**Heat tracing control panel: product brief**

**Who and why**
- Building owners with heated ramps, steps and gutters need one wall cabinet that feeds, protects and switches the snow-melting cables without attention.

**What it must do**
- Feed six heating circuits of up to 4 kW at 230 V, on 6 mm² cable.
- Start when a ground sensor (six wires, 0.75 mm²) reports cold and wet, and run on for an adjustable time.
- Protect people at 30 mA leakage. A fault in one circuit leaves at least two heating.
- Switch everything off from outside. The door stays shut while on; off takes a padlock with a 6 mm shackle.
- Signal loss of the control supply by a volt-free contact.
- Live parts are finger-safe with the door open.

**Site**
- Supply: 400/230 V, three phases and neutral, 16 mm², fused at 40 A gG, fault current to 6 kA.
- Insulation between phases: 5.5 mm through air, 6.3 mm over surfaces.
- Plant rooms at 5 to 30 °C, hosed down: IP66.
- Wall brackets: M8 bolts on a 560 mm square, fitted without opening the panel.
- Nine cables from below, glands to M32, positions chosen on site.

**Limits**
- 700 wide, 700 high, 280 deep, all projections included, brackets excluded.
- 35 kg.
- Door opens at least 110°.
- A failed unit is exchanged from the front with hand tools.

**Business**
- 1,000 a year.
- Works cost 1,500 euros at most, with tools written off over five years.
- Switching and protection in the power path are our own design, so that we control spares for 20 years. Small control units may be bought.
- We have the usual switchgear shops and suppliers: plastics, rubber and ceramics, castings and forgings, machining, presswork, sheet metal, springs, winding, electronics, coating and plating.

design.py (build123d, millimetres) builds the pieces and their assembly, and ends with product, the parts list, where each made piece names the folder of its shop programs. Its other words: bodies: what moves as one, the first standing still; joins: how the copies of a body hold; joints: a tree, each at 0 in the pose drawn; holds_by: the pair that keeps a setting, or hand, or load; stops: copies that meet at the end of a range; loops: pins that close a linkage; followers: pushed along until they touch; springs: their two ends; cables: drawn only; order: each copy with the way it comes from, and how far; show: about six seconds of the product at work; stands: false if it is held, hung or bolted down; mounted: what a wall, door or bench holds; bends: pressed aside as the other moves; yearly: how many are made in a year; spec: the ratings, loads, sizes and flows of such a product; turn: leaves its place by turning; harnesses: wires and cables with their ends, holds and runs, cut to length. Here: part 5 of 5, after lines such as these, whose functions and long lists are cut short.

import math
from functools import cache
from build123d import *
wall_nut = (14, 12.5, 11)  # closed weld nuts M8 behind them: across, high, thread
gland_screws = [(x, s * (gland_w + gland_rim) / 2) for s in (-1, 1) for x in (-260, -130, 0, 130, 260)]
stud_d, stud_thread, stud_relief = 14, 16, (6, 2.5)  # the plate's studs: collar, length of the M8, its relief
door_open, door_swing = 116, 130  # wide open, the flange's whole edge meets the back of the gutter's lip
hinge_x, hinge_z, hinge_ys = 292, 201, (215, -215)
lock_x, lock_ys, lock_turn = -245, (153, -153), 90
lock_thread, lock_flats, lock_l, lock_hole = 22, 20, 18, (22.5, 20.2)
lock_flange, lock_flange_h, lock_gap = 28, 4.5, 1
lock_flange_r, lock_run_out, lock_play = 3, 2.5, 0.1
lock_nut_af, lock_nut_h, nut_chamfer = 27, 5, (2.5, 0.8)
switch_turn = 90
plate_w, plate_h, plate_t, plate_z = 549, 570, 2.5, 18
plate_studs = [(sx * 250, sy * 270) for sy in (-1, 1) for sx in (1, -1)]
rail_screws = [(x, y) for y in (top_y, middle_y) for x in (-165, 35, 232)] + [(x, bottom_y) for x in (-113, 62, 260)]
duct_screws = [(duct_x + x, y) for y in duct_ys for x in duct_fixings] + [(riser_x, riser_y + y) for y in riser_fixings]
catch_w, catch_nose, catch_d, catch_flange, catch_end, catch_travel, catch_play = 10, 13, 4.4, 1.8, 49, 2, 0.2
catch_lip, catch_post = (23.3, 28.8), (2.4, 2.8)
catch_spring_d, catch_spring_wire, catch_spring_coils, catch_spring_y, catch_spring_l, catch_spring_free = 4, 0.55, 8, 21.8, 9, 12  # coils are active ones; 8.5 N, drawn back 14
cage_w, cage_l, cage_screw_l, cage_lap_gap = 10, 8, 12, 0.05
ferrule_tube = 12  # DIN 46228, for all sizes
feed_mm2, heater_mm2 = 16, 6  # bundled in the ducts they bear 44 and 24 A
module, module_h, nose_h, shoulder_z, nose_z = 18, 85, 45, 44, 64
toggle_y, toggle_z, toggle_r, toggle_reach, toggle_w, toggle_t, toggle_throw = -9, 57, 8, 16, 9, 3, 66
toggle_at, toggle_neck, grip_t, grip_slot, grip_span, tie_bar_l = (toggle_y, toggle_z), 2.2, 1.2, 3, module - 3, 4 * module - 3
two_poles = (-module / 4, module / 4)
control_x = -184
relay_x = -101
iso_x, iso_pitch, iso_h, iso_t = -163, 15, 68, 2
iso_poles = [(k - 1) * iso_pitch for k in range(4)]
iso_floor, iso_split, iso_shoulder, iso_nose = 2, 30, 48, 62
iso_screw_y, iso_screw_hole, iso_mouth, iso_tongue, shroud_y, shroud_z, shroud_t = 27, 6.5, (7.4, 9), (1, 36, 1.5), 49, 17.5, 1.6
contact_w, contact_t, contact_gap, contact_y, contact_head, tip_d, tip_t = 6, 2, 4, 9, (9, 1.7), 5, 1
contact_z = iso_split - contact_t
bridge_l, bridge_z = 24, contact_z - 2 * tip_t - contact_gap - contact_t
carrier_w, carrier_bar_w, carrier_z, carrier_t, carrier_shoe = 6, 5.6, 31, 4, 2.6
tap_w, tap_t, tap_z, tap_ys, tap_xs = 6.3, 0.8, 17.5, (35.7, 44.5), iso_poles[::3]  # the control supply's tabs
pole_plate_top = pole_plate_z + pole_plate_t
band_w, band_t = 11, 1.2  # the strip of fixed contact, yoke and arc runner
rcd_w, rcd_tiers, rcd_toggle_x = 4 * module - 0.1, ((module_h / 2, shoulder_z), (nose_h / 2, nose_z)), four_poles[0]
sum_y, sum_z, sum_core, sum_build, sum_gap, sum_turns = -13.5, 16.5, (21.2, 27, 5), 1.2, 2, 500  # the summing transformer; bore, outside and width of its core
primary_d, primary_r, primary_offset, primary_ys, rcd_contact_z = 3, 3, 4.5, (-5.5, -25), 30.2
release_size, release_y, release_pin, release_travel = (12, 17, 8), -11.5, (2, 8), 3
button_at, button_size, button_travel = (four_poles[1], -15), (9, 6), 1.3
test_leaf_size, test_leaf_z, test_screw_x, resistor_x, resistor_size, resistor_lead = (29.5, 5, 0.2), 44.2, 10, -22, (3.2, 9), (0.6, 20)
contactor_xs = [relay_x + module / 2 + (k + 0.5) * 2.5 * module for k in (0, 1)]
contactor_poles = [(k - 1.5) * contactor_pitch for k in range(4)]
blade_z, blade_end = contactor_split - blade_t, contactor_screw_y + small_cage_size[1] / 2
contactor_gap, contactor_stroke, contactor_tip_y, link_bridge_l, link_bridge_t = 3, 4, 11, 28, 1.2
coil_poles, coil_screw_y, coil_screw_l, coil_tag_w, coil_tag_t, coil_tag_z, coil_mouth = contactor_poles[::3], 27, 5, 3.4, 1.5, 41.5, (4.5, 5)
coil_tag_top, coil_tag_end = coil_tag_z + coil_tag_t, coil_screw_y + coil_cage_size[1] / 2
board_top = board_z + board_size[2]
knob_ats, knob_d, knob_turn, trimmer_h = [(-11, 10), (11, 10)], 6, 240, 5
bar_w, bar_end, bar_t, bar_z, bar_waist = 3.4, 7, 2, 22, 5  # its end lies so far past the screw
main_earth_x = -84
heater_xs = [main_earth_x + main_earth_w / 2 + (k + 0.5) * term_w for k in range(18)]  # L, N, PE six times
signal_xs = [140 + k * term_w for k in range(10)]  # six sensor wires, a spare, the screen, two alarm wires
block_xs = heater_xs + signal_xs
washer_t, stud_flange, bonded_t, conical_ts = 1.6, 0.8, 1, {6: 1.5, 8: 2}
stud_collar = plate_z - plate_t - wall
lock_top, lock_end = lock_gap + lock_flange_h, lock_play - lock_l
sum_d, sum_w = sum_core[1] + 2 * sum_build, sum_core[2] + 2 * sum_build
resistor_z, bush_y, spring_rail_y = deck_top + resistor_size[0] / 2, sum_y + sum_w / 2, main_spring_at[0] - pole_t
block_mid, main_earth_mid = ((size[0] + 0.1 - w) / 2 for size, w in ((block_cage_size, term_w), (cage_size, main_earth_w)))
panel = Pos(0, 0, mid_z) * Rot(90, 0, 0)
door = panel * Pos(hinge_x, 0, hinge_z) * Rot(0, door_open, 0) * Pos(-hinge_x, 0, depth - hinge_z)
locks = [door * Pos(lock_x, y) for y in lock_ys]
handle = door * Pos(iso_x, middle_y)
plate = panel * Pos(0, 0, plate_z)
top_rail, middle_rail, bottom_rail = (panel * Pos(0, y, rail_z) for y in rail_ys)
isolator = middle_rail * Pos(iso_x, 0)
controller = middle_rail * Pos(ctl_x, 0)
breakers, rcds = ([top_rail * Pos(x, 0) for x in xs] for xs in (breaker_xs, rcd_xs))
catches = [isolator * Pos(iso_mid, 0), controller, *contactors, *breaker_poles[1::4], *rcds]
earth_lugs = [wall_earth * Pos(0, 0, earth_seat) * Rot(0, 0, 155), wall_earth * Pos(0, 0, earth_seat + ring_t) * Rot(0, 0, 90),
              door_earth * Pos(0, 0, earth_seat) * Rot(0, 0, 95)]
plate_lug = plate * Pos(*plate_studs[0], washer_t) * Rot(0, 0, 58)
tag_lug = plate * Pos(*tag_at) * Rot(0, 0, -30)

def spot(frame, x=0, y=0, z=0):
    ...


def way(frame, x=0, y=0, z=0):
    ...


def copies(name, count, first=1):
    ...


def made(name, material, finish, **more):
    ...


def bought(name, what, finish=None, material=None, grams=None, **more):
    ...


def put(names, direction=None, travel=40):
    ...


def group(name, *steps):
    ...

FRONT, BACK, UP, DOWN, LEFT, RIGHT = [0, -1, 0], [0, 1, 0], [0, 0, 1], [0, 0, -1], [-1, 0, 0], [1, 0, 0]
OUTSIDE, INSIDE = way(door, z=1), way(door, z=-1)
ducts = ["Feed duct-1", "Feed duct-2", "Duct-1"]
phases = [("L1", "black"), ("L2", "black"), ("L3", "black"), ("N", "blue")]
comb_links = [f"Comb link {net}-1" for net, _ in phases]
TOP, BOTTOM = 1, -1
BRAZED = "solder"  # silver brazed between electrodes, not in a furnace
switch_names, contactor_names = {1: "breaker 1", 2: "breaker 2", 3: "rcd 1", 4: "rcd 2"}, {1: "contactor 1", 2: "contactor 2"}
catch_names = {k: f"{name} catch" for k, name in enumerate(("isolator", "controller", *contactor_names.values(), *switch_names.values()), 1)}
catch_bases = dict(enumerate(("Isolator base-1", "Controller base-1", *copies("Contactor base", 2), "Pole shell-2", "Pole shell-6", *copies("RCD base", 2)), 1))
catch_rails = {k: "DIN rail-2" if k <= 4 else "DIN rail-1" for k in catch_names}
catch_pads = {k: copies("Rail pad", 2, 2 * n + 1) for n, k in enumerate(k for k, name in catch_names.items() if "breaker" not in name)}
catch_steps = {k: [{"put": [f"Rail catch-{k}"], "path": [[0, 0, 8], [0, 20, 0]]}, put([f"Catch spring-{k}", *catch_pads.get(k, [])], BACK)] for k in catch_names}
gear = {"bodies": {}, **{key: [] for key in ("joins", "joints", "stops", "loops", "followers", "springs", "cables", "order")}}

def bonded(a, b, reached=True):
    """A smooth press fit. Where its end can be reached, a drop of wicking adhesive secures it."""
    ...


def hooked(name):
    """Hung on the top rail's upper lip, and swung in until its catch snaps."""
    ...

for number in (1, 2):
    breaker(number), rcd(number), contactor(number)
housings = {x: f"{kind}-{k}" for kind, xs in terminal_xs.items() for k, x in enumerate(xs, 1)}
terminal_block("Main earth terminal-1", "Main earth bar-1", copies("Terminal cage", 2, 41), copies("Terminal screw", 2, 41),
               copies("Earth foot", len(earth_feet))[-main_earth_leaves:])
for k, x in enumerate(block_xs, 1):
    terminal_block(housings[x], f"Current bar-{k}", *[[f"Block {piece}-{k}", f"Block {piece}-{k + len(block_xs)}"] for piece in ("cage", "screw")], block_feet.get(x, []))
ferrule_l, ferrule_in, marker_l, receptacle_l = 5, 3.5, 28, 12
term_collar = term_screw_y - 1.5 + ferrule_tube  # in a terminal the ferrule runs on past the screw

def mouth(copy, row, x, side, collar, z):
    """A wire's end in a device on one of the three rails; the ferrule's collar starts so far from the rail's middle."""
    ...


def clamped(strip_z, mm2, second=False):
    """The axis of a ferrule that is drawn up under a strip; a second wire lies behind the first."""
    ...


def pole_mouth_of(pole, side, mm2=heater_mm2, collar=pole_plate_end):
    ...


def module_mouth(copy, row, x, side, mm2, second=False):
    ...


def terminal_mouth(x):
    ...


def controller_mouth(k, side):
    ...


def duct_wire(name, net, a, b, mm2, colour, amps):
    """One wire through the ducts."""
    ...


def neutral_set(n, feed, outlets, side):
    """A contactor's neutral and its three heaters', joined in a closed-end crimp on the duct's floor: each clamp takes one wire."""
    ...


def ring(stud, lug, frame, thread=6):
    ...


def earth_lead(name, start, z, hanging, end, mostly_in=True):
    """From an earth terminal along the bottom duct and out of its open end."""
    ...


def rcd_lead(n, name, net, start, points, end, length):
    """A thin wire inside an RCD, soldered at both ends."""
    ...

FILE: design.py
earth_drop_x, main_earth = 282, mouth("Main earth bar-1", 2, main_earth_x + main_earth_mid, TOP, term_collar, clamped(bar_z, 6))
feeds = [pole_mouth_of(pole, TOP, feed_mm2, module_h / 2 - 1) | {"copy": f"Comb link {net}-1"} for pole, (net, _) in enumerate(phases, 1)]
iso_collar = iso_screw_y - cage_l / 2 + ferrule_tube
harnesses = [duct_wire(f"Feed {net}", net, mouth(f"Fixed contact-{k}", 1, iso_x + iso_poles[k - 1], TOP, iso_collar, clamped(contact_z, feed_mm2)), feeds[k - 1], feed_mm2, colour, 40)
             for k, (net, colour) in enumerate(phases, 1)]
for k, (net, colour) in enumerate(phases[::3]):
    tap = mouth(f"Tap tab-{k + 1}", 1, iso_x + tap_xs[k], TOP, tap_ys[1] - 7.8, tap_z - tap_t / 2) | {"by": "spade 6.3", "length": receptacle_l}
    harnesses.append(duct_wire(f"Control {net}", net, tap, module_mouth("Control breaker-1", 0, control_x + two_poles[k], TOP, 2.5), 2.5, colour, 6))
for n in (1, 2):
    lines, loads = ([mouth(f"Contactor cage-{8 * n + k - first}", 1, contactor_xs[n - 1] + x, side, blade_end, clamped(blade_z, heater_mm2)) for k, x in enumerate(contactor_poles)]
                    for side, first in ((TOP, 7), (BOTTOM, 3)))
    for pole, line, (net, colour) in zip(range(4 * n - 3, 4 * n + 1), lines, phases):
        harnesses += [duct_wire(f"Breaker {n} {net}", f"Q{n}{net}", pole_mouth_of(pole, BOTTOM), pole_mouth_of(8 + pole, TOP), heater_mm2, colour, 20),
                      duct_wire(f"RCD {n} {net}", f"F{n}{net}", pole_mouth_of(8 + pole, BOTTOM), line, heater_mm2, colour, 20)]
    heaters = range(3 * n - 2, 3 * n + 1)
    harnesses += [duct_wire(f"Heater {k} L", f"H{k}", line, terminal_mouth(heater_xs[3 * k - 3]), heater_mm2, "black", 20) for k, line in zip(heaters, loads)]
    harnesses.append(neutral_set(n, loads[3], [terminal_mouth(heater_xs[3 * k - 2]) for k in heaters], 2 * n - 3))
for k, (net, colour) in enumerate((("CL", "black"), ("CN", "blue"))):
    control, coil = control_x + two_poles[k], relay_x + two_poles[k]
    harnesses += [duct_wire(f"Relay {net}", net, module_mouth("Control breaker-1", 0, control, BOTTOM, 1.5), module_mouth("Alarm relay-1", 1, coil, TOP, 1.5), 1.5, colour, 6),
                  duct_wire(f"Controller {net}", net, module_mouth("Alarm relay-1", 1, coil, TOP, 1.5, True), controller_mouth(k, TOP), 1.5, colour, 6),
                  duct_wire(f"Alarm {k + 1}", f"ALARM{k + 1}", module_mouth("Alarm relay-1", 1, coil, BOTTOM, 0.75), terminal_mouth(signal_xs[8 + k]), 0.75, "orange", 2)]
for k, x in enumerate(contactor_xs):
    a1, a2 = (mouth(f"Coil cage-{2 * k + tag}", 1, x + dx, TOP, coil_tag_end, clamped(coil_tag_z, 1.5)) for tag, dx in enumerate(coil_poles, 1))
    harnesses += [duct_wire(f"Coil {k + 1} A1", "HEAT", controller_mouth(5 + k, TOP), a1, 1.5, "red", 0.3),
                  duct_wire(f"Coil {k + 1} A2", "CN", controller_mouth(2 + k, TOP), a2, 1.5, "blue", 0.3)]
leaf_top, resistor_end, release_side = test_leaf_z + test_leaf_size[2], resistor_x - resistor_lead[1] / 2 + 1, rcd_toggle_x + release_size[0] / 2
release_back = release_y - release_size[1] / 2
release_leads = [(-28, -27, [], -29, 33.5, 10), (-12, -26, [(-17, -26, 33)], -23, 33.5, 18), (12, -25, [(5, -25, 35), (-17, -25.5, 37)], -23, 37.5, 45),
                 (24, -27.5, [(17, -27.5, 36), (-21, -27.5, 39)], -29, 37.5, 66)]  # from each pole's plate, by these points, to its pin; the length
for n in (1, 2):
    outputs = copies("RCD terminal plate", 4, 4 * n + 5)
    harnesses += [rcd_lead(n, "test L1", f"F{n}L1", (f"Test resistor-{n}", (resistor_end, button_at[1] - 0.3, resistor_z), DOWN), [(resistor_end - 1, -25, 39)],
                           (outputs[0], (resistor_end, -26, pole_plate_top), FRONT), 24),
                  rcd_lead(n, "test N", f"F{n}N", (f"Test leaf-{n}", (test_screw_x + 3.5, button_at[1], leaf_top), RIGHT), [(22, -18, 43.5), (27, -23, 40), (30.5, -16, 37)],
                           (f"RCD contact-{4 * n}", (31, -7, rcd_contact_z + band_t), FRONT), 42),
                  *[rcd_lead(n, f"release {net}", f"F{n}{net}", (plate, (x, y, pole_plate_top), FRONT), points, (f"Release-{n}", (pin, release_back, z), DOWN), length)
                    for (net, _), plate, (x, y, points, pin, z, length) in zip(phases, outputs, release_leads)],
                  *[rcd_lead(n, f"secondary {k}", f"F{n}S{k}", (f"Sum winding-{n}", (-sum_gap, y, sum_z + sum_d / 2 - 0.2), FRONT), [(-8, y, 36.5)],
                             (f"Release-{n}", (release_side, y - 1, 36), RIGHT), 21) for k, y in ((1, sum_y - 1), (2, sum_y + 1))]]
for k, (pin, net) in enumerate(((0, "WARM1"), (1, "WARM2"), (2, "TEMP1"), (4, "TEMP2"), (5, "WET1"), (6, "WET2"))):
    harnesses.append(duct_wire(f"Sensor {k + 1}", net, controller_mouth(pin, BOTTOM), terminal_mouth(signal_xs[k]), 0.75, "white", 0.3))

harnesses += [
    earth_lead("Body earth", main_earth, 74, [(earth_drop_x, -142, 74), (288, -190, 102)],
               ring("Earth stud-1", "Earth lug-1", earth_lugs[0])),
    earth_lead("Plate earth", terminal_mouth(heater_xs[2]), 62, [(288, -182, 68), (281, -222, 32)],
               ring("Plate stud-1", "Plate earth lug-1", plate_lug, 8)),
    earth_lead("Gland earth", terminal_mouth(heater_xs[5]), 68, [(291, -205, 76), (268, -264, 52), (215, -281, 35), (76, -281, 35), (45, -270, 24)],
               ring("Tag screw-1", "Gland earth lug-1", tag_lug, 5), mostly_in=False),
    {"name": "Door earth", "after": "Earth lug-3",
     "ends": {"wall": ring("Earth stud-1", "Earth lug-2", earth_lugs[1]), "door": ring("Earth stud-2", "Earth lug-3", earth_lugs[2])},
     "runs": [["wall", 172, spot(panel, 272, -168, 195), "door"]], "wires": [["PE", "wall.1", "door.1", "6 mm2 green-yellow"]]},
]

PAINT, DUCT_GREY, WHITE, DARK, ZINC = "#d3d6d2 paint", "#9a9b96 plastic", "#f0f0ee plastic", "#3c3d44 plastic", "zinc steel"
WELLS, GRP, EPOXY = "#2a2a2e plastic", "#c8c49a plastic", "#8a3a24 epoxy"
CONTROL_BREAKER = "miniature circuit breaker 1P+N C6 230 V 6 A 6 kA, DIN rail clip"
RELEASE = "trip unit for residual current devices, 30 mA: four-wire rectifier 50 to 440 V, detector and solenoid, 5 N, spring return"
TRIMMER = "trimmer potentiometer 10 mm 10k"
stud_threads = {length: [{"male": True, "d": 6, "pitch": 1, "from": [0, 0, stud_flange], "to": [0, 0, length]}] for length in (12, 16)}
lock_names, knob_names = {1: "upper lock", 2: "lower lock"}, {1: "temperature", 2: "after-run"}
bottom_row = [f"@{housing} block" for housing in ("Main earth terminal-1", *[housings[x] for x in block_xs])]

product = {
    "name": "Heat tracing control panel",
    "yearly": 1000,
    "pieces": {
        **made("Wrapper", "steel DC01", PAINT),
        **made("Roof", "steel DC01", PAINT),
        **made("Floor", "steel DC01", PAINT),
        **made("Plate stud", "mild steel S235", PAINT, threads=[{"male": True, "d": 8, "pitch": 1.25, "from": [0, 0, stud_collar], "to": [0, 0, stud_collar + stud_thread]}]),
        **made("Gland gasket", "foam", "light grey rubber"),
        **made("Gland plate", "steel DC01", PAINT),
        **made("Hinge leaf", "cast steel", PAINT),
        **made("Door", "steel DC01", PAINT),
        **made("Door seal", "foam", "#55504f rubber"),
        **made("Hinge lug", "mild steel S235", PAINT),
        **made("Hinge pin", "stainless steel 303", "stainless steel"),
        **made("Door strip", "galvanised steel DX51D", ZINC),
        **made("Document pocket", "ABS", "#26262b plastic"),
        **made("Label", "PET", "#c9ccd8 plastic"),
        **made("Lock gasket", "rubber EPDM", "black rubber"),
        **made("Lock housing", "brass C360", "chrome", threads=[{"male": True, "d": lock_thread, "pitch": 1.5, "from": [0, 0, lock_gap - lock_run_out], "to": [0, 0, lock_end]}]),
        **made("Lock nut", "brass C360", "chrome", threads=[{"male": False, "d": lock_thread, "pitch": 1.5, "from": [0, 0, 0], "to": [0, 0, lock_nut_h]}]),
        **made("Lock spindle", "brass C360", "chrome"),
        **made("Lock cam", "mild steel S235", ZINC),
        **made("Handle gasket", "rubber EPDM", "black rubber"),
        **made("Handle base", "PC", "black plastic"),
        **made("Handle knob", "PC", "#c8201e plastic"),
        **made("Shaft guide", "PC", "#f0a81e plastic"),
        **made("Mounting plate", "galvanised steel DX51D", ZINC),
        **made("DIN rail", "steel DC01", ZINC),
        **made("Feed duct", "PVC", DUCT_GREY),
        **made("Duct", "PVC", DUCT_GREY),
        **made("Duct lid", "PVC", DUCT_GREY),
        **made("Riser duct", "PVC", DUCT_GREY),
        **made("Riser lid", "PVC", DUCT_GREY),
        **made("Lead tag", "PA6", "#35605a plastic"),
        **made("Comb insulator", "PVC", WHITE),
        **made("Comb link L1", "copper ETP", "copper"),
        **made("Comb link L2", "copper ETP", "copper"),
        **made("Comb link L3", "copper ETP", "copper"),
        **made("Comb link N", "copper ETP", "copper"),
        **made("Comb cap", "PC V0", "#e8c020 plastic"),
        **made("Isolator base", "PC V0", DARK),
        **made("Isolator cover", "PC V0", "#363a4a plastic"),
        **made("Isolator rotor", "PA6-GF30 V0", "black plastic"),
        **made("Contact carrier", "PBT-GF30 V0", WHITE),
        **made("Contact spring", "spring steel", "steel"),
        **made("Contact bridge", "copper ETP", "copper"),
        **made("Fixed contact", "copper ETP", "silver"),
        **made("Contact tip", "silver contact AgNi", "silver"),
        **made("Terminal cage", "steel DC01", ZINC),
        **made("Tap tab", "brass C260", "tin"),
        **made("Detent leaf", "stainless spring steel 301", "stainless steel", flexible=True),
        **made("Shroud", "PC V0", "#8e8e94 plastic"),
        **made("Neutral shroud", "PC V0", "#5c5c66 plastic"),
        **made("Shaft collar", "aluminium 6061-T6", "#dcdcdc paint"),
        **made("Shaft", "steel C45", ZINC),
        **made("Controller base", "PC-ABS V0", "#d6d6d2 plastic"),
        **made("Controller cover", "PC-ABS V0", "#d6d6d2 plastic"),
        **made("Controller face", "PC", "#ee1430 plastic"),
        **made("Controller board", "FR4", "green plastic"),
        **made("Setting knob", "PC-ABS V0", "#b01020 plastic"),
        **made("Light guide", "PC", "clear"),
        **made("Rail catch", "PA6 V0", "black plastic"),
        **made("Catch spring", "spring steel", "steel"),
        **made("Marker strip", "PET", WHITE),
        **made("Signal marker strip", "PET", WHITE),
        **made("Rating plate", "PET", "#c9ccd8 plastic"),
        **made("Pole shell", "PA6-GF30 V0", WHITE),
        **made("Pole cover", "PA6-GF30 V0", WHITE),
        **made("Toggle", "PA6-GF30 V0", WHITE),
        **made("Tie bar", "PVC", DARK),
        **made("Axle", "pultruded GRP", GRP),
        **made("Tie rod", "pultruded GRP", GRP),
        **made("Toggle link", "steel C45", "blackened steel"),
        **made("Toggle spring", "spring steel", "steel"),
        **made("Contact lever", "PBT-GF30 V0", DARK),
        **made("Latch", "PBT-GF30 V0", "#d8b040 plastic"),
        **made("Contact arm", "copper ETP", "silver"),
        **made("Main spring", "spring steel", "steel"),
        **made("Trip spring", "spring steel", "steel"),
        **made("Pole contact", "copper ETP", "copper"),
        **made("Arc runner", "copper ETP", "copper"),
        **made("Arc plate", "steel DC01", "nickel"),
        **made("Bimetal bracket", "brass C260", "brass"),
        **made("Bimetal", "bimetal strip steel", "steel"),
        **made("Terminal plate", "copper ETP", "copper"),
        **made("Yoke", "steel DC01", "copper"),
        **made("Trip coil", "copper ETP", "copper"),
        **made("Coil former", "PA6 V0", WHITE),
        **made("Solenoid core", "free-cutting steel 11SMnPb30", "nickel"),
        **made("Plunger", "free-cutting steel 11SMnPb30", "nickel"),
        **made("RCD base", "PC V0", WHITE),
        **made("RCD cover", "PC V0", WHITE),
        **made("RCD deck", "PC V0", "#8e8e94 plastic"),
        **made("RCD lever", "PBT-GF30 V0", DARK),
        **made("Crossbar", "pultruded GRP", GRP),
        **made("Spring rail", "PC V0", "#8e8e94 plastic"),
        **made("Primary bush", "ceramic steatite", "#e6e0cc ceramic"),
        **made("RCD toggle", "PA6-GF30 V0", WHITE, folder="toggle"),
        **made("RCD grip", "PA6-GF30 V0", DARK),
        **made("RCD contact", "copper ETP", "copper"),
        **made("RCD terminal plate", "copper ETP", "copper"),
        **made("Primary L1", "copper ETP", EPOXY),
        **made("Primary L2", "copper ETP", EPOXY),
        **made("Primary L3", "copper ETP", EPOXY),
        **made("Primary N", "copper ETP", EPOXY),
        **made("Inner tail", "copper ETP", EPOXY),
        **made("Outer tail", "copper ETP", EPOXY),
        **made("Sum core", "nanocrystalline iron ribbon", "steel"),
        **made("Sum winding", "copper winding", "copper"),
        **made("Test button", "PC V0", WHITE),
        **made("Test leaf", "phosphor bronze", "bronze", flexible=True),
        **made("Contactor base", "PBT-GF30 V0", WHITE),
        **made("Contactor cover", "PBT-GF30 V0", WHITE),
        **made("Arc partition", "PBT-GF30 V0", "#8e8e94 plastic"),
        **made("Contactor slider", "PA6-GF30 V0", DARK),
        **made("Contactor bridge", "copper ETP", "copper"),
        **made("Bridge spring", "spring steel", "steel"),
        **made("Contactor blade", "copper ETP", "silver"),
        **made("Contactor cage", "steel DC01", ZINC),
        **made("Armature", "electrical steel M400-50A", "steel"),
        **made("Magnet core", "electrical steel M400-50A", "steel"),
        **made("Shading ring", "copper ETP", "copper"),
        **made("Return spring", "spring steel", "steel"),
        **made("Bobbin", "PA6-GF30 V0", "black plastic"),
        **made("Contactor coil", "copper winding", "copper"),
        **made("Coil tag", "brass C260", "brass"),
        **made("Coil cage", "steel DC01", ZINC),
        **made("Core buffer", "rubber EPDM", "black rubber"),
        **made("Rail pad", "rubber EPDM", "black rubber"),
        **made("Terminal", "PA6 V0", "#b8b9bc plastic"),

        **made("Neutral terminal", "PA6 V0", "#1c6c9c plastic", folder="terminal"),
        **made("Earth terminal", "PA6 V0", "#b9cf4a plastic"),
        **made("Main earth terminal", "PA6 V0", "#8fc63f plastic"),
        **made("End cover", "PA6 V0", "#b8b9bc plastic"),
        **made("Current bar", "copper ETP", "tin"),
        **made("Main earth bar", "copper ETP", "tin"),
        **made("Block cage", "steel DC01", ZINC),
        **made("Earth foot", "beryllium copper", "tin", flexible=True),
        **bought("Control breaker", CONTROL_BREAKER, WHITE, "PA6 V0", 112, inside=WELLS),
        **bought("Control toggle", CONTROL_BREAKER, DARK, "PA6 V0", 3),
        **bought("Release", RELEASE, "black plastic", "PA6", 5),
        **bought("Release pin", RELEASE, WHITE, "PA6", 0.1),
        **bought("Test resistor", "resistor 4.7 kohm 1 W, pulse proof", "#6f9fc0 plastic", "PA6", 0.3),
        **bought("Alarm relay", "modular relay, coil 230 V 1 W, one 6 A contact, DIN rail clip", WHITE, "PA6 V0", 110),
        **bought("End stop", "end clamp 8 mm, DIN rail clip", "#a9aaad plastic", "PA6 V0", 8),
        **bought("Board terminal", "board screw terminal block 7-way 250 V 16 A", "#4a4d50 plastic", "PA6 V0", 12),
        **bought("Trimmer", TRIMMER, "black plastic", "PA6", 0.8),
        **bought("Trimmer rotor", TRIMMER, WHITE, "PA6", 0.2),
        **bought("Blanking plug", "blanking plug for a 4.5 mm hole", "#d3d6d2 plastic", "TPE", 0.1),
        **bought("Wall nut", "closed-end weld nut M8, 14 x 12.5", PAINT, "mild steel S235", 10,
                 threads=[{"male": False, "d": 8, "pitch": 1.25, "from": [0, 0, 0], "to": [0, 0, wall_nut[2]]}]),
        **bought("Earth stud", "weld stud ISO 13918 PT M6x16", "copper", "mild steel S235", 3.6, threads=stud_threads[16]),
        **bought("Strip stud", "weld stud ISO 13918 PT M6x12", "steel", "mild steel S235", 2.7, threads=stud_threads[12]),
        **bought("Earth lug", "insulated ring lug 6 mm2 M6", "#ecd03a plastic", "copper ETP", 2),
        **bought("Plate earth lug", "insulated ring lug 6 mm2 M8", "#ecd03a plastic", "copper ETP", 2.4),
        **bought("Gland earth lug", "insulated ring lug 6 mm2 M5", "#ecd03a plastic", "copper ETP", 1.8),
        **bought("Cam washer", "contact washer 5.3 x 12 x 1", ZINC, "spring steel", 0.7),
        **bought("Screen washer", "contact washer 5.3 x 12 x 1", ZINC, "spring steel", 0.7),
        **bought("Gland washer", "serrated lock washer DIN 6798 A 4.3 x 8 x 0.5", ZINC, "spring steel", 0.15),  # they earth the gland plate through its paint
        **bought("Hinge washer", "bonded sealing washer 4.5 x 7 x 1", ZINC, "mild steel S235", 0.15),
        **bought("Earth lock washer", "conical lock washer DIN 6796 6.4 x 14 x 1.5", ZINC, "spring steel", 1.4),
        **bought("Plate lock washer", "conical lock washer DIN 6796 8.4 x 18 x 2", ZINC, "spring steel", 3.1),
        **bought("Handle washer", "large washer ISO 7093 4.3 x 12 x 1", "blackened steel", "mild steel S235", 0.8),
        **bought("Handle circlip", "circlip DIN 471 16", "blackened steel", "spring steel", 0.8, flexible=True),
        **bought("Cross pin", "spring pin ISO 8752 2 x 10", "steel", "spring steel", 0.2),
        **bought("Gland screw", "TAPPING 4.2x9.5"),
        **bought("Handle screw", "TAPPING 4.2x13"),
        **bought("Board screw", "TAPPING 2.9x9.5"),
        **bought("Hinge screw", "ISO7045 M4x8"),
        **bought("Terminal screw", "ISO7045 M4x12"),
        **bought("Contactor screw", "ISO7045 M3x12"),
        **bought("Coil screw", "ISO7045 M2.5x5"),
        **bought("Block screw", "ISO7045 M2.5x12"),
        **bought("Leaf screw", "TAPPING 2.2x4.5"),
        **bought("Adjusting screw", "ISO4026 M3x8"),
        **bought("Adjusting nut", "ISO4032 M3"),
        **bought("Striker", "ISO2338 2x14"),
        **bought("Pole rivet", "RIVET 2x69"),
        **bought("Rail screw", "ISO7045 M5x8"),
        **bought("Duct screw", "ISO7045 M5x8"),
        **bought("Screen screw", "ISO7045 M5x8"),
        **bought("Tag screw", "ISO7045 M5x12"),
        **bought("Cam bolt", "ISO4017 M5x10"),
        **bought("Set screw", "ISO4026 M4x12"),
        **bought("Earth washer", "ISO7089 M6"),
        **bought("Strip washer", "ISO7089 M6"),
        **bought("Plate washer", "ISO7089 M8"),
        **bought("Earth nut", "ISO4032 M6"),
        **bought("Strip nut", "ISO4032 M6"),
        **bought("Plate nut", "ISO4032 M8"),
        **bought("Lock O-ring", "ORING 9x1.5"),
        **bought("Handle O-ring", "ORING 15.5x1.5"),
    },
    "bodies": {
        "cabinet": ["Wrapper-1"],
        "door": ["Door-1", "Door seal-1", *copies("Hinge lug", 4), *copies("Hinge pin", 2), *copies("Door strip", 2), *copies("Strip stud", 4),
                 *copies("Strip washer", 4), *copies("Strip nut", 4), "Document pocket-1", "Label-1", "Earth stud-2", "Earth washer-2", "Earth lug-3", "Earth nut-2",
                 "Earth lock washer-2", *copies("Lock gasket", 2), *copies("Lock housing", 2), *copies("Lock nut", 2), "Handle gasket-1", "Handle base-1", "Shaft guide-1",
                 *copies("Handle washer", 4), *copies("Handle screw", 4)],
        **{name: [f"{piece}-{k}" for piece in ("Lock spindle", "Lock O-ring", "Lock cam", "Cam washer", "Cam bolt")] for k, name in lock_names.items()},
        "handle": ["Handle knob-1", "Handle O-ring-1", "Handle circlip-1"],
        "isolator": ["Isolator rotor-1", "Shaft collar-1", "Set screw-1", "Shaft-1", "Cross pin-1"],
        "contacts": ["Contact carrier-1", *copies("Contact bridge", 4), *copies("Contact tip", 8, 9)],  # each bridge floats in its fork on its own spring
        "control breaker": ["Control toggle-1"],
        **gear["bodies"],
        **{name: [f"Trimmer rotor-{k}", f"Setting knob-{k}"] for k, name in knob_names.items()},
        **{name: [f"Rail catch-{k}"] for k, name in catch_names.items()},
    },
    "joins": [
        *[[name, "Wrapper-1", "weld"] for name in ("Roof-1", "Floor-1")],  # TIG seams, ground flush
        *[["Wrapper-1", name, "weld"] for name in (*copies("Plate stud", 4), *copies("Wall nut", 4), "Earth stud-1")],  # stud welds, tight all round
        *[[name, "Door-1", "weld"] for name in (*copies("Hinge lug", 4), *copies("Strip stud", 4), "Earth stud-2")],
        *[[name, "Door-1", "glue"] for name in ("Door seal-1", "Document pocket-1", "Label-1")],
        *[[name, "Wrapper-1", "snap"] for name in copies("Blanking plug", 4)],
        ["Hinge pin-1", "Hinge lug-1", "press"], ["Hinge pin-2", "Hinge lug-3", "press"],
        ["Shaft guide-1", "Handle base-1", "weld"], ["Isolator cover-1", "Isolator base-1", "weld"],  # ultrasonic
        *[[f"Duct lid-{k}", name, "snap"] for k, name in enumerate(ducts, 1)], ["Riser lid-1", "Riser duct-1", "snap"],
        ["Control breaker-1", "DIN rail-1", "snap"], ["Alarm relay-1", "DIN rail-2", "snap"], ["Rating plate-1", "DIN rail-2", "glue"],
        *[[name, rail, "snap"] for k, rail in catch_rails.items() for name in (catch_bases[k], f"Rail catch-{k}")],  # the base's hooks are rigid, only the catch gives
        *[[pad, catch_bases[k], "glue"] for k, pair in catch_pads.items() for pad in pair],
        *[[name, "DIN rail-3", "snap"] for name in copies("End stop", 4)],  # their own screws then clamp them
        ["End cover-1", "Main earth terminal-1", "press"], ["End cover-2", "Terminal-7", "press"],
        *bonded("Comb cap-1", "Comb insulator-1"), *bonded("Comb cap-2", "Comb insulator-1"),
        *gear["joins"],
        *[[f"Contact tip-{k}", f"Fixed contact-{k}", BRAZED] for k in range(1, 9)],
        *[[f"Contact tip-{9 + k}", f"Contact bridge-{1 + k % 4}", BRAZED] for k in range(8)],
        *[[name, "Isolator cover-1", "snap"] for name in (*copies("Shroud", 2), *copies("Neutral shroud", 2))],
        ["Cross pin-1", "Shaft-1", "press"],
        ["Controller cover-1", "Controller base-1", "snap"], ["Controller face-1", "Controller cover-1", "glue"], *bonded("Light guide-1", "Controller cover-1"),
        *[[name, "Controller board-1", "solder"] for name in (*copies("Board terminal", 2), *copies("Trimmer", 2))],
        *[[f"Setting knob-{k}", f"Trimmer rotor-{k}", "press"] for k in knob_names],
        ["Marker strip-1", "Terminal-4", "glue"], ["Signal marker strip-1", "Terminal-11", "glue"],  # stuck along the whole row
    ],
    "joints": [
        {"name": "door", "type": "hinge", "on": "cabinet", "moves": "door", "at": spot(panel, hinge_x, 0, hinge_z), "axis": UP,
         "range": [-door_open, door_swing - door_open], "holds_by": "hand"},
        *[{"name": name, "type": "hinge", "on": "door", "moves": name, "at": spot(locks[k - 1]), "axis": OUTSIDE, "range": [0, lock_turn],
           "holds_by": [f"Lock O-ring-{k}", f"Lock housing-{k}"]} for k, name in lock_names.items()],
        {"name": "handle", "type": "hinge", "on": "door", "moves": "handle", "at": spot(handle), "axis": INSIDE, "range": [0, switch_turn],
         "holds_by": ["Handle O-ring-1", "Handle base-1"]},
        {"name": "isolator", "type": "hinge", "on": "cabinet", "moves": "isolator", "at": spot(isolator, z=iso_nose), "axis": BACK, "range": [0, switch_turn],
         "holds_by": ["Detent leaf-1", "Isolator rotor-1"]},
        {"name": "contacts", "type": "slide", "on": "cabinet", "moves": "contacts", "at": spot(isolator, z=carrier_z), "axis": FRONT, "range": [0, contact_gap]},
        {"name": "control breaker", "type": "hinge", "on": "cabinet", "moves": "control breaker", "at": spot(top_rail, control_x, *toggle_at), "axis": LEFT,
         "range": [0, toggle_throw], "holds_by": ["Control breaker-1", "Control toggle-1"]},
        *gear["joints"],
        *[{"name": name, "type": "hinge", "on": "cabinet", "moves": name, "at": spot(controller, *knob_ats[k - 1], board_top), "axis": BACK,
           "range": [-knob_turn / 2, knob_turn / 2], "holds_by": [f"Trimmer-{k}", f"Trimmer rotor-{k}"]} for k, name in knob_names.items()],
        *[{"name": name, "type": "slide", "on": "cabinet", "moves": name, "at": spot(catches[k - 1], 0, -catch_lip[0], -catch_d / 2), "axis": DOWN,
           "range": [0, catch_travel]} for k, name in catch_names.items()],
    ],
    "stops": [
        {"joint": "door", "at": -door_open, "between": ["Door seal-1", "Wrapper-1"]},
        {"joint": "door", "at": door_swing - door_open, "between": ["Door-1", "Wrapper-1"]},
        *[{"joint": name, "at": at, "between": [f"Lock cam-{k}", f"Lock housing-{k}"]} for k, name in lock_names.items() for at in (0, lock_turn)],
        *[{"joint": "handle", "at": at, "between": ["Handle knob-1", "Handle base-1"]} for at in (0, switch_turn)],
        *[{"joint": "isolator", "at": at, "between": ["Isolator rotor-1", "Isolator cover-1"]} for at in (0, switch_turn)],
        {"joint": "contacts", "at": contact_gap, "between": ["Contact tip-9", "Contact tip-1"]},
        *[{"joint": "control breaker", "at": at, "between": ["Control toggle-1", "Control breaker-1"]} for at in (0, toggle_throw)],
        *gear["stops"],
        *[{"joint": name, "at": at, "between": [f"Rail catch-{k}", other]} for k, name in catch_names.items() for at, other in ((0, catch_rails[k]), (catch_travel, catch_bases[k]))],
    ],
    "followers": [{"joint": "contacts", "between": ["Contact carrier-1", "Isolator rotor-1"], "toward": 1}, *gear["followers"]],
    "loops": gear["loops"],
    "springs": [
        *gear["springs"],
        *[{"copy": f"Contact spring-{k}", "from": ["cabinet", spot(isolator, x, 0, iso_floor)], "to": ["contacts", spot(isolator, x, 0, bridge_z)]}
          for k, x in enumerate(iso_poles, 1)],
        *[{"copy": f"Catch spring-{k}", "from": ["cabinet", spot(catches[k - 1], 0, -catch_spring_y - catch_spring_l, -catch_d / 2)],
           "to": [name, spot(catches[k - 1], 0, -catch_spring_y, -catch_d / 2)]} for k, name in catch_names.items()],
    ],
    "bends": [[name, "Isolator rotor-1"] for name in copies("Detent leaf", 2)] + [[f"Test leaf-{n}", f"Test button-{n}"] for n in (1, 2)],
    "cables": gear["cables"],
    "harnesses": harnesses,
    "order": [
        put("Wrapper-1"), put(copies("Wall nut", 4), FRONT), put("Roof-1", UP), put("Floor-1", DOWN), put(copies("Plate stud", 4), FRONT), put("Earth stud-1", LEFT),
        put("Gland gasket-1", DOWN), put("Gland plate-1", DOWN), *[put(copies(name, len(gland_screws)), DOWN) for name in ("Gland washer", "Gland screw")],
        put(copies("Hinge leaf", 2), RIGHT), put(copies("Hinge washer", 4), LEFT), put(copies("Hinge screw", 4), LEFT),
        put(copies("Blanking plug", 4), RIGHT),

        *[group(f"bridge {k}", put(f"Contact bridge-{k}"), put([f"Contact tip-{8 + k}", f"Contact tip-{12 + k}"], FRONT)) for k in range(1, 5)],
        *[group(f"contact {k}", put(f"Fixed contact-{k}"), put(f"Contact tip-{k}", BACK), put(f"Terminal cage-{k}", DOWN if k <= 4 else UP),
                put(f"Terminal screw-{k}", FRONT)) for k in range(1, 9)],
        group("switch head", put("Isolator cover-1"), put(copies("Detent leaf", 2), BACK), put("Isolator rotor-1", BACK, 60)),
        group("isolator", put("Isolator base-1"), put(copies("Contact spring", 4), FRONT), *[put(f"@bridge {k}", FRONT) for k in range(1, 5)],
              *[put(f"@contact {k}", FRONT) for k in range(1, 9)], put("Contact carrier-1", FRONT), put("@switch head", FRONT), put(copies("Tap tab", 2), UP), *catch_steps[1]),
        group("board", put("Controller board-1"), put(copies("Board terminal", 2), FRONT),
              *[put([f"Trimmer-{k}", f"Trimmer rotor-{k}"], FRONT) for k in knob_names], put(copies("Setting knob", 2), FRONT)),
        group("controller front", put("Controller cover-1"), put("Light guide-1", BACK, 60), put("Controller face-1", FRONT)),
        group("controller", put("Controller base-1"), put("@board", FRONT), put(copies("Board screw", 2), FRONT), put("@controller front", FRONT, 70), *catch_steps[2]),
        group("comb", put("Comb insulator-1"), put(comb_links, RIGHT, 160), put("Comb cap-1", RIGHT), put("Comb cap-2", LEFT)),
        *gear["order"],
        group("plate", put("Mounting plate-1"), put(copies("DIN rail", 3), FRONT), put(copies("Rail screw", len(rail_screws)), FRONT),
              put(["Control breaker-1", "Control toggle-1"], FRONT, 90), *[hooked(f"@{name}") for name in switch_names.values()], put("@comb", UP, 120),
              put("Riser duct-1", FRONT, 90), put(ducts, FRONT, 90), put(copies("Duct screw", len(duct_screws)), FRONT, 90),
              # These too are hooked on and swung in
              *[put(name, FRONT, 90) for name in ("@isolator", "Alarm relay-1", "@contactor 1", "@contactor 2", "Rating plate-1", "@controller", *bottom_row)],
              put(copies("End cover", 2), LEFT, 6), put(copies("End stop", 4), FRONT), put(["Marker strip-1", "Signal marker strip-1"], FRONT),
              *[put(name, FRONT) for name in ("Gland earth lug-1", "Lead tag-1", "Tag screw-1", "Screen washer-1", "Screen screw-1")]),
        {"put": ["@plate"], "turn": {"at": spot(plate, 0, plate_studs[0][1] - 7, -plate_t), "axis": RIGHT, "angle": 15},  # higher than the opening, it goes in tilted
         "path": [[0, -25, 0], [0, 0, 10], [0, -200, 0]]},
        put(copies("Plate washer", 4), FRONT), put("Earth washer-1", LEFT), put("Earth lug-1", LEFT), put("Plate earth lug-1", FRONT), put("Plate lock washer-1", FRONT),
        put(copies("Plate nut", 4), FRONT), put(copies("Shroud", 2), FRONT), put(copies("Neutral shroud", 2), FRONT),
        put("Riser lid-1", FRONT), put(copies("Duct lid", 3), FRONT),
        group("shaft", put("Shaft-1"), put("Cross pin-1", RIGHT)), put("Shaft collar-1", FRONT), put("@shaft", FRONT), put("Set screw-1", DOWN, 14),

        *[step for k, name in lock_names.items() for step in (
            group(f"spindle {k}", put(f"Lock spindle-{k}"), put(f"Lock O-ring-{k}", INSIDE)),
            group(name, put(f"Lock housing-{k}"), put(f"@spindle {k}", OUTSIDE), put(f"Lock gasket-{k}", INSIDE)))],
        group("knob", put("Handle knob-1"), put("Handle O-ring-1", INSIDE)),
        group("handle", put("Handle base-1"), put("@knob", OUTSIDE), put("Handle circlip-1", INSIDE), put("Shaft guide-1", INSIDE), put("Handle gasket-1", INSIDE)),
        group("door", put("Door-1"), put(copies("Hinge lug", 4), INSIDE), put([*copies("Strip stud", 4), "Earth stud-2"], INSIDE), put("Door seal-1", INSIDE),
              *[put(f"@{name}", OUTSIDE) for name in (*lock_names.values(), "handle")],
              *[put(copies(name, count), INSIDE) for name, count in (
                  ("Lock nut", 2), ("Door strip", 2), ("Strip washer", 4), ("Strip nut", 4), ("Lock cam", 2), ("Cam washer", 2), ("Cam bolt", 2),
                  ("Handle washer", 4), ("Handle screw", 4), ("Document pocket", 1), ("Label", 1))]),
        {"put": ["@door"], "path": [[1.5, 1.6, 0], [60, 0, 0]]},
        *[{"put": [f"Hinge pin-{k}"], "path": [[0, 0, drop], way(door, -1, 0, -1.6), way(door, -10), way(door, -25, 0, -60)]} for k, drop in ((1, -60), (2, 60))],
        put("Earth washer-2", INSIDE), put("Earth lug-2", LEFT), put("Earth lug-3", INSIDE),
        *[put(f"{piece}-{k}", side) for piece in ("Earth lock washer", "Earth nut") for k, side in ((1, LEFT), (2, INSIDE))],
    ],
    "show": [
        {"move": {**{name: toggle_throw for name in ("control breaker", *switch_names.values())}, "temperature": 90, "after-run": -60}, "seconds": 0.8},
        {"move": {"door": -door_open}, "seconds": 1.5},
        {"move": {name: lock_turn for name in lock_names.values()}, "seconds": 0.5},
        {"move": {"handle": switch_turn, "isolator": switch_turn}, "seconds": 0.7},
        {"move": {name: contactor_stroke for name in contactor_names.values()}, "seconds": 0.3},
        {"move": {"handle": 0, "isolator": 0, **{name: 0 for name in contactor_names.values()}}, "seconds": 0.7},
        {"move": {name: 0 for name in lock_names.values()}, "seconds": 0.5},
        {"move": {"door": 0}, "seconds": 1.5},
    ],
    "stands": False,
    "mounted": ["Wrapper-1"],
    "spec": {
        "grams": 29000,
        "volts": 400, "amps": 40, "hz": 50, "ka": 6, "bil_kv": 4, "watts_lost": 75, "ip": "IP66",
        "mates": [["DIN rail-1", "DIN rail"], ["Earth stud-2", "stud M6"], ["Earth lug-3", "lug M6"],
                  *[[name, "DIN foot"] for name in ("Isolator base-1", "Contactor base-1", "Pole shell-2", "Terminal-1")],
                  *[[name, "DIN foot", spot(frame, catch_w / 2), FRONT] for name, frame in (("Controller base-1", controller), ("RCD base-1", rcds[0]))]],
    },
}
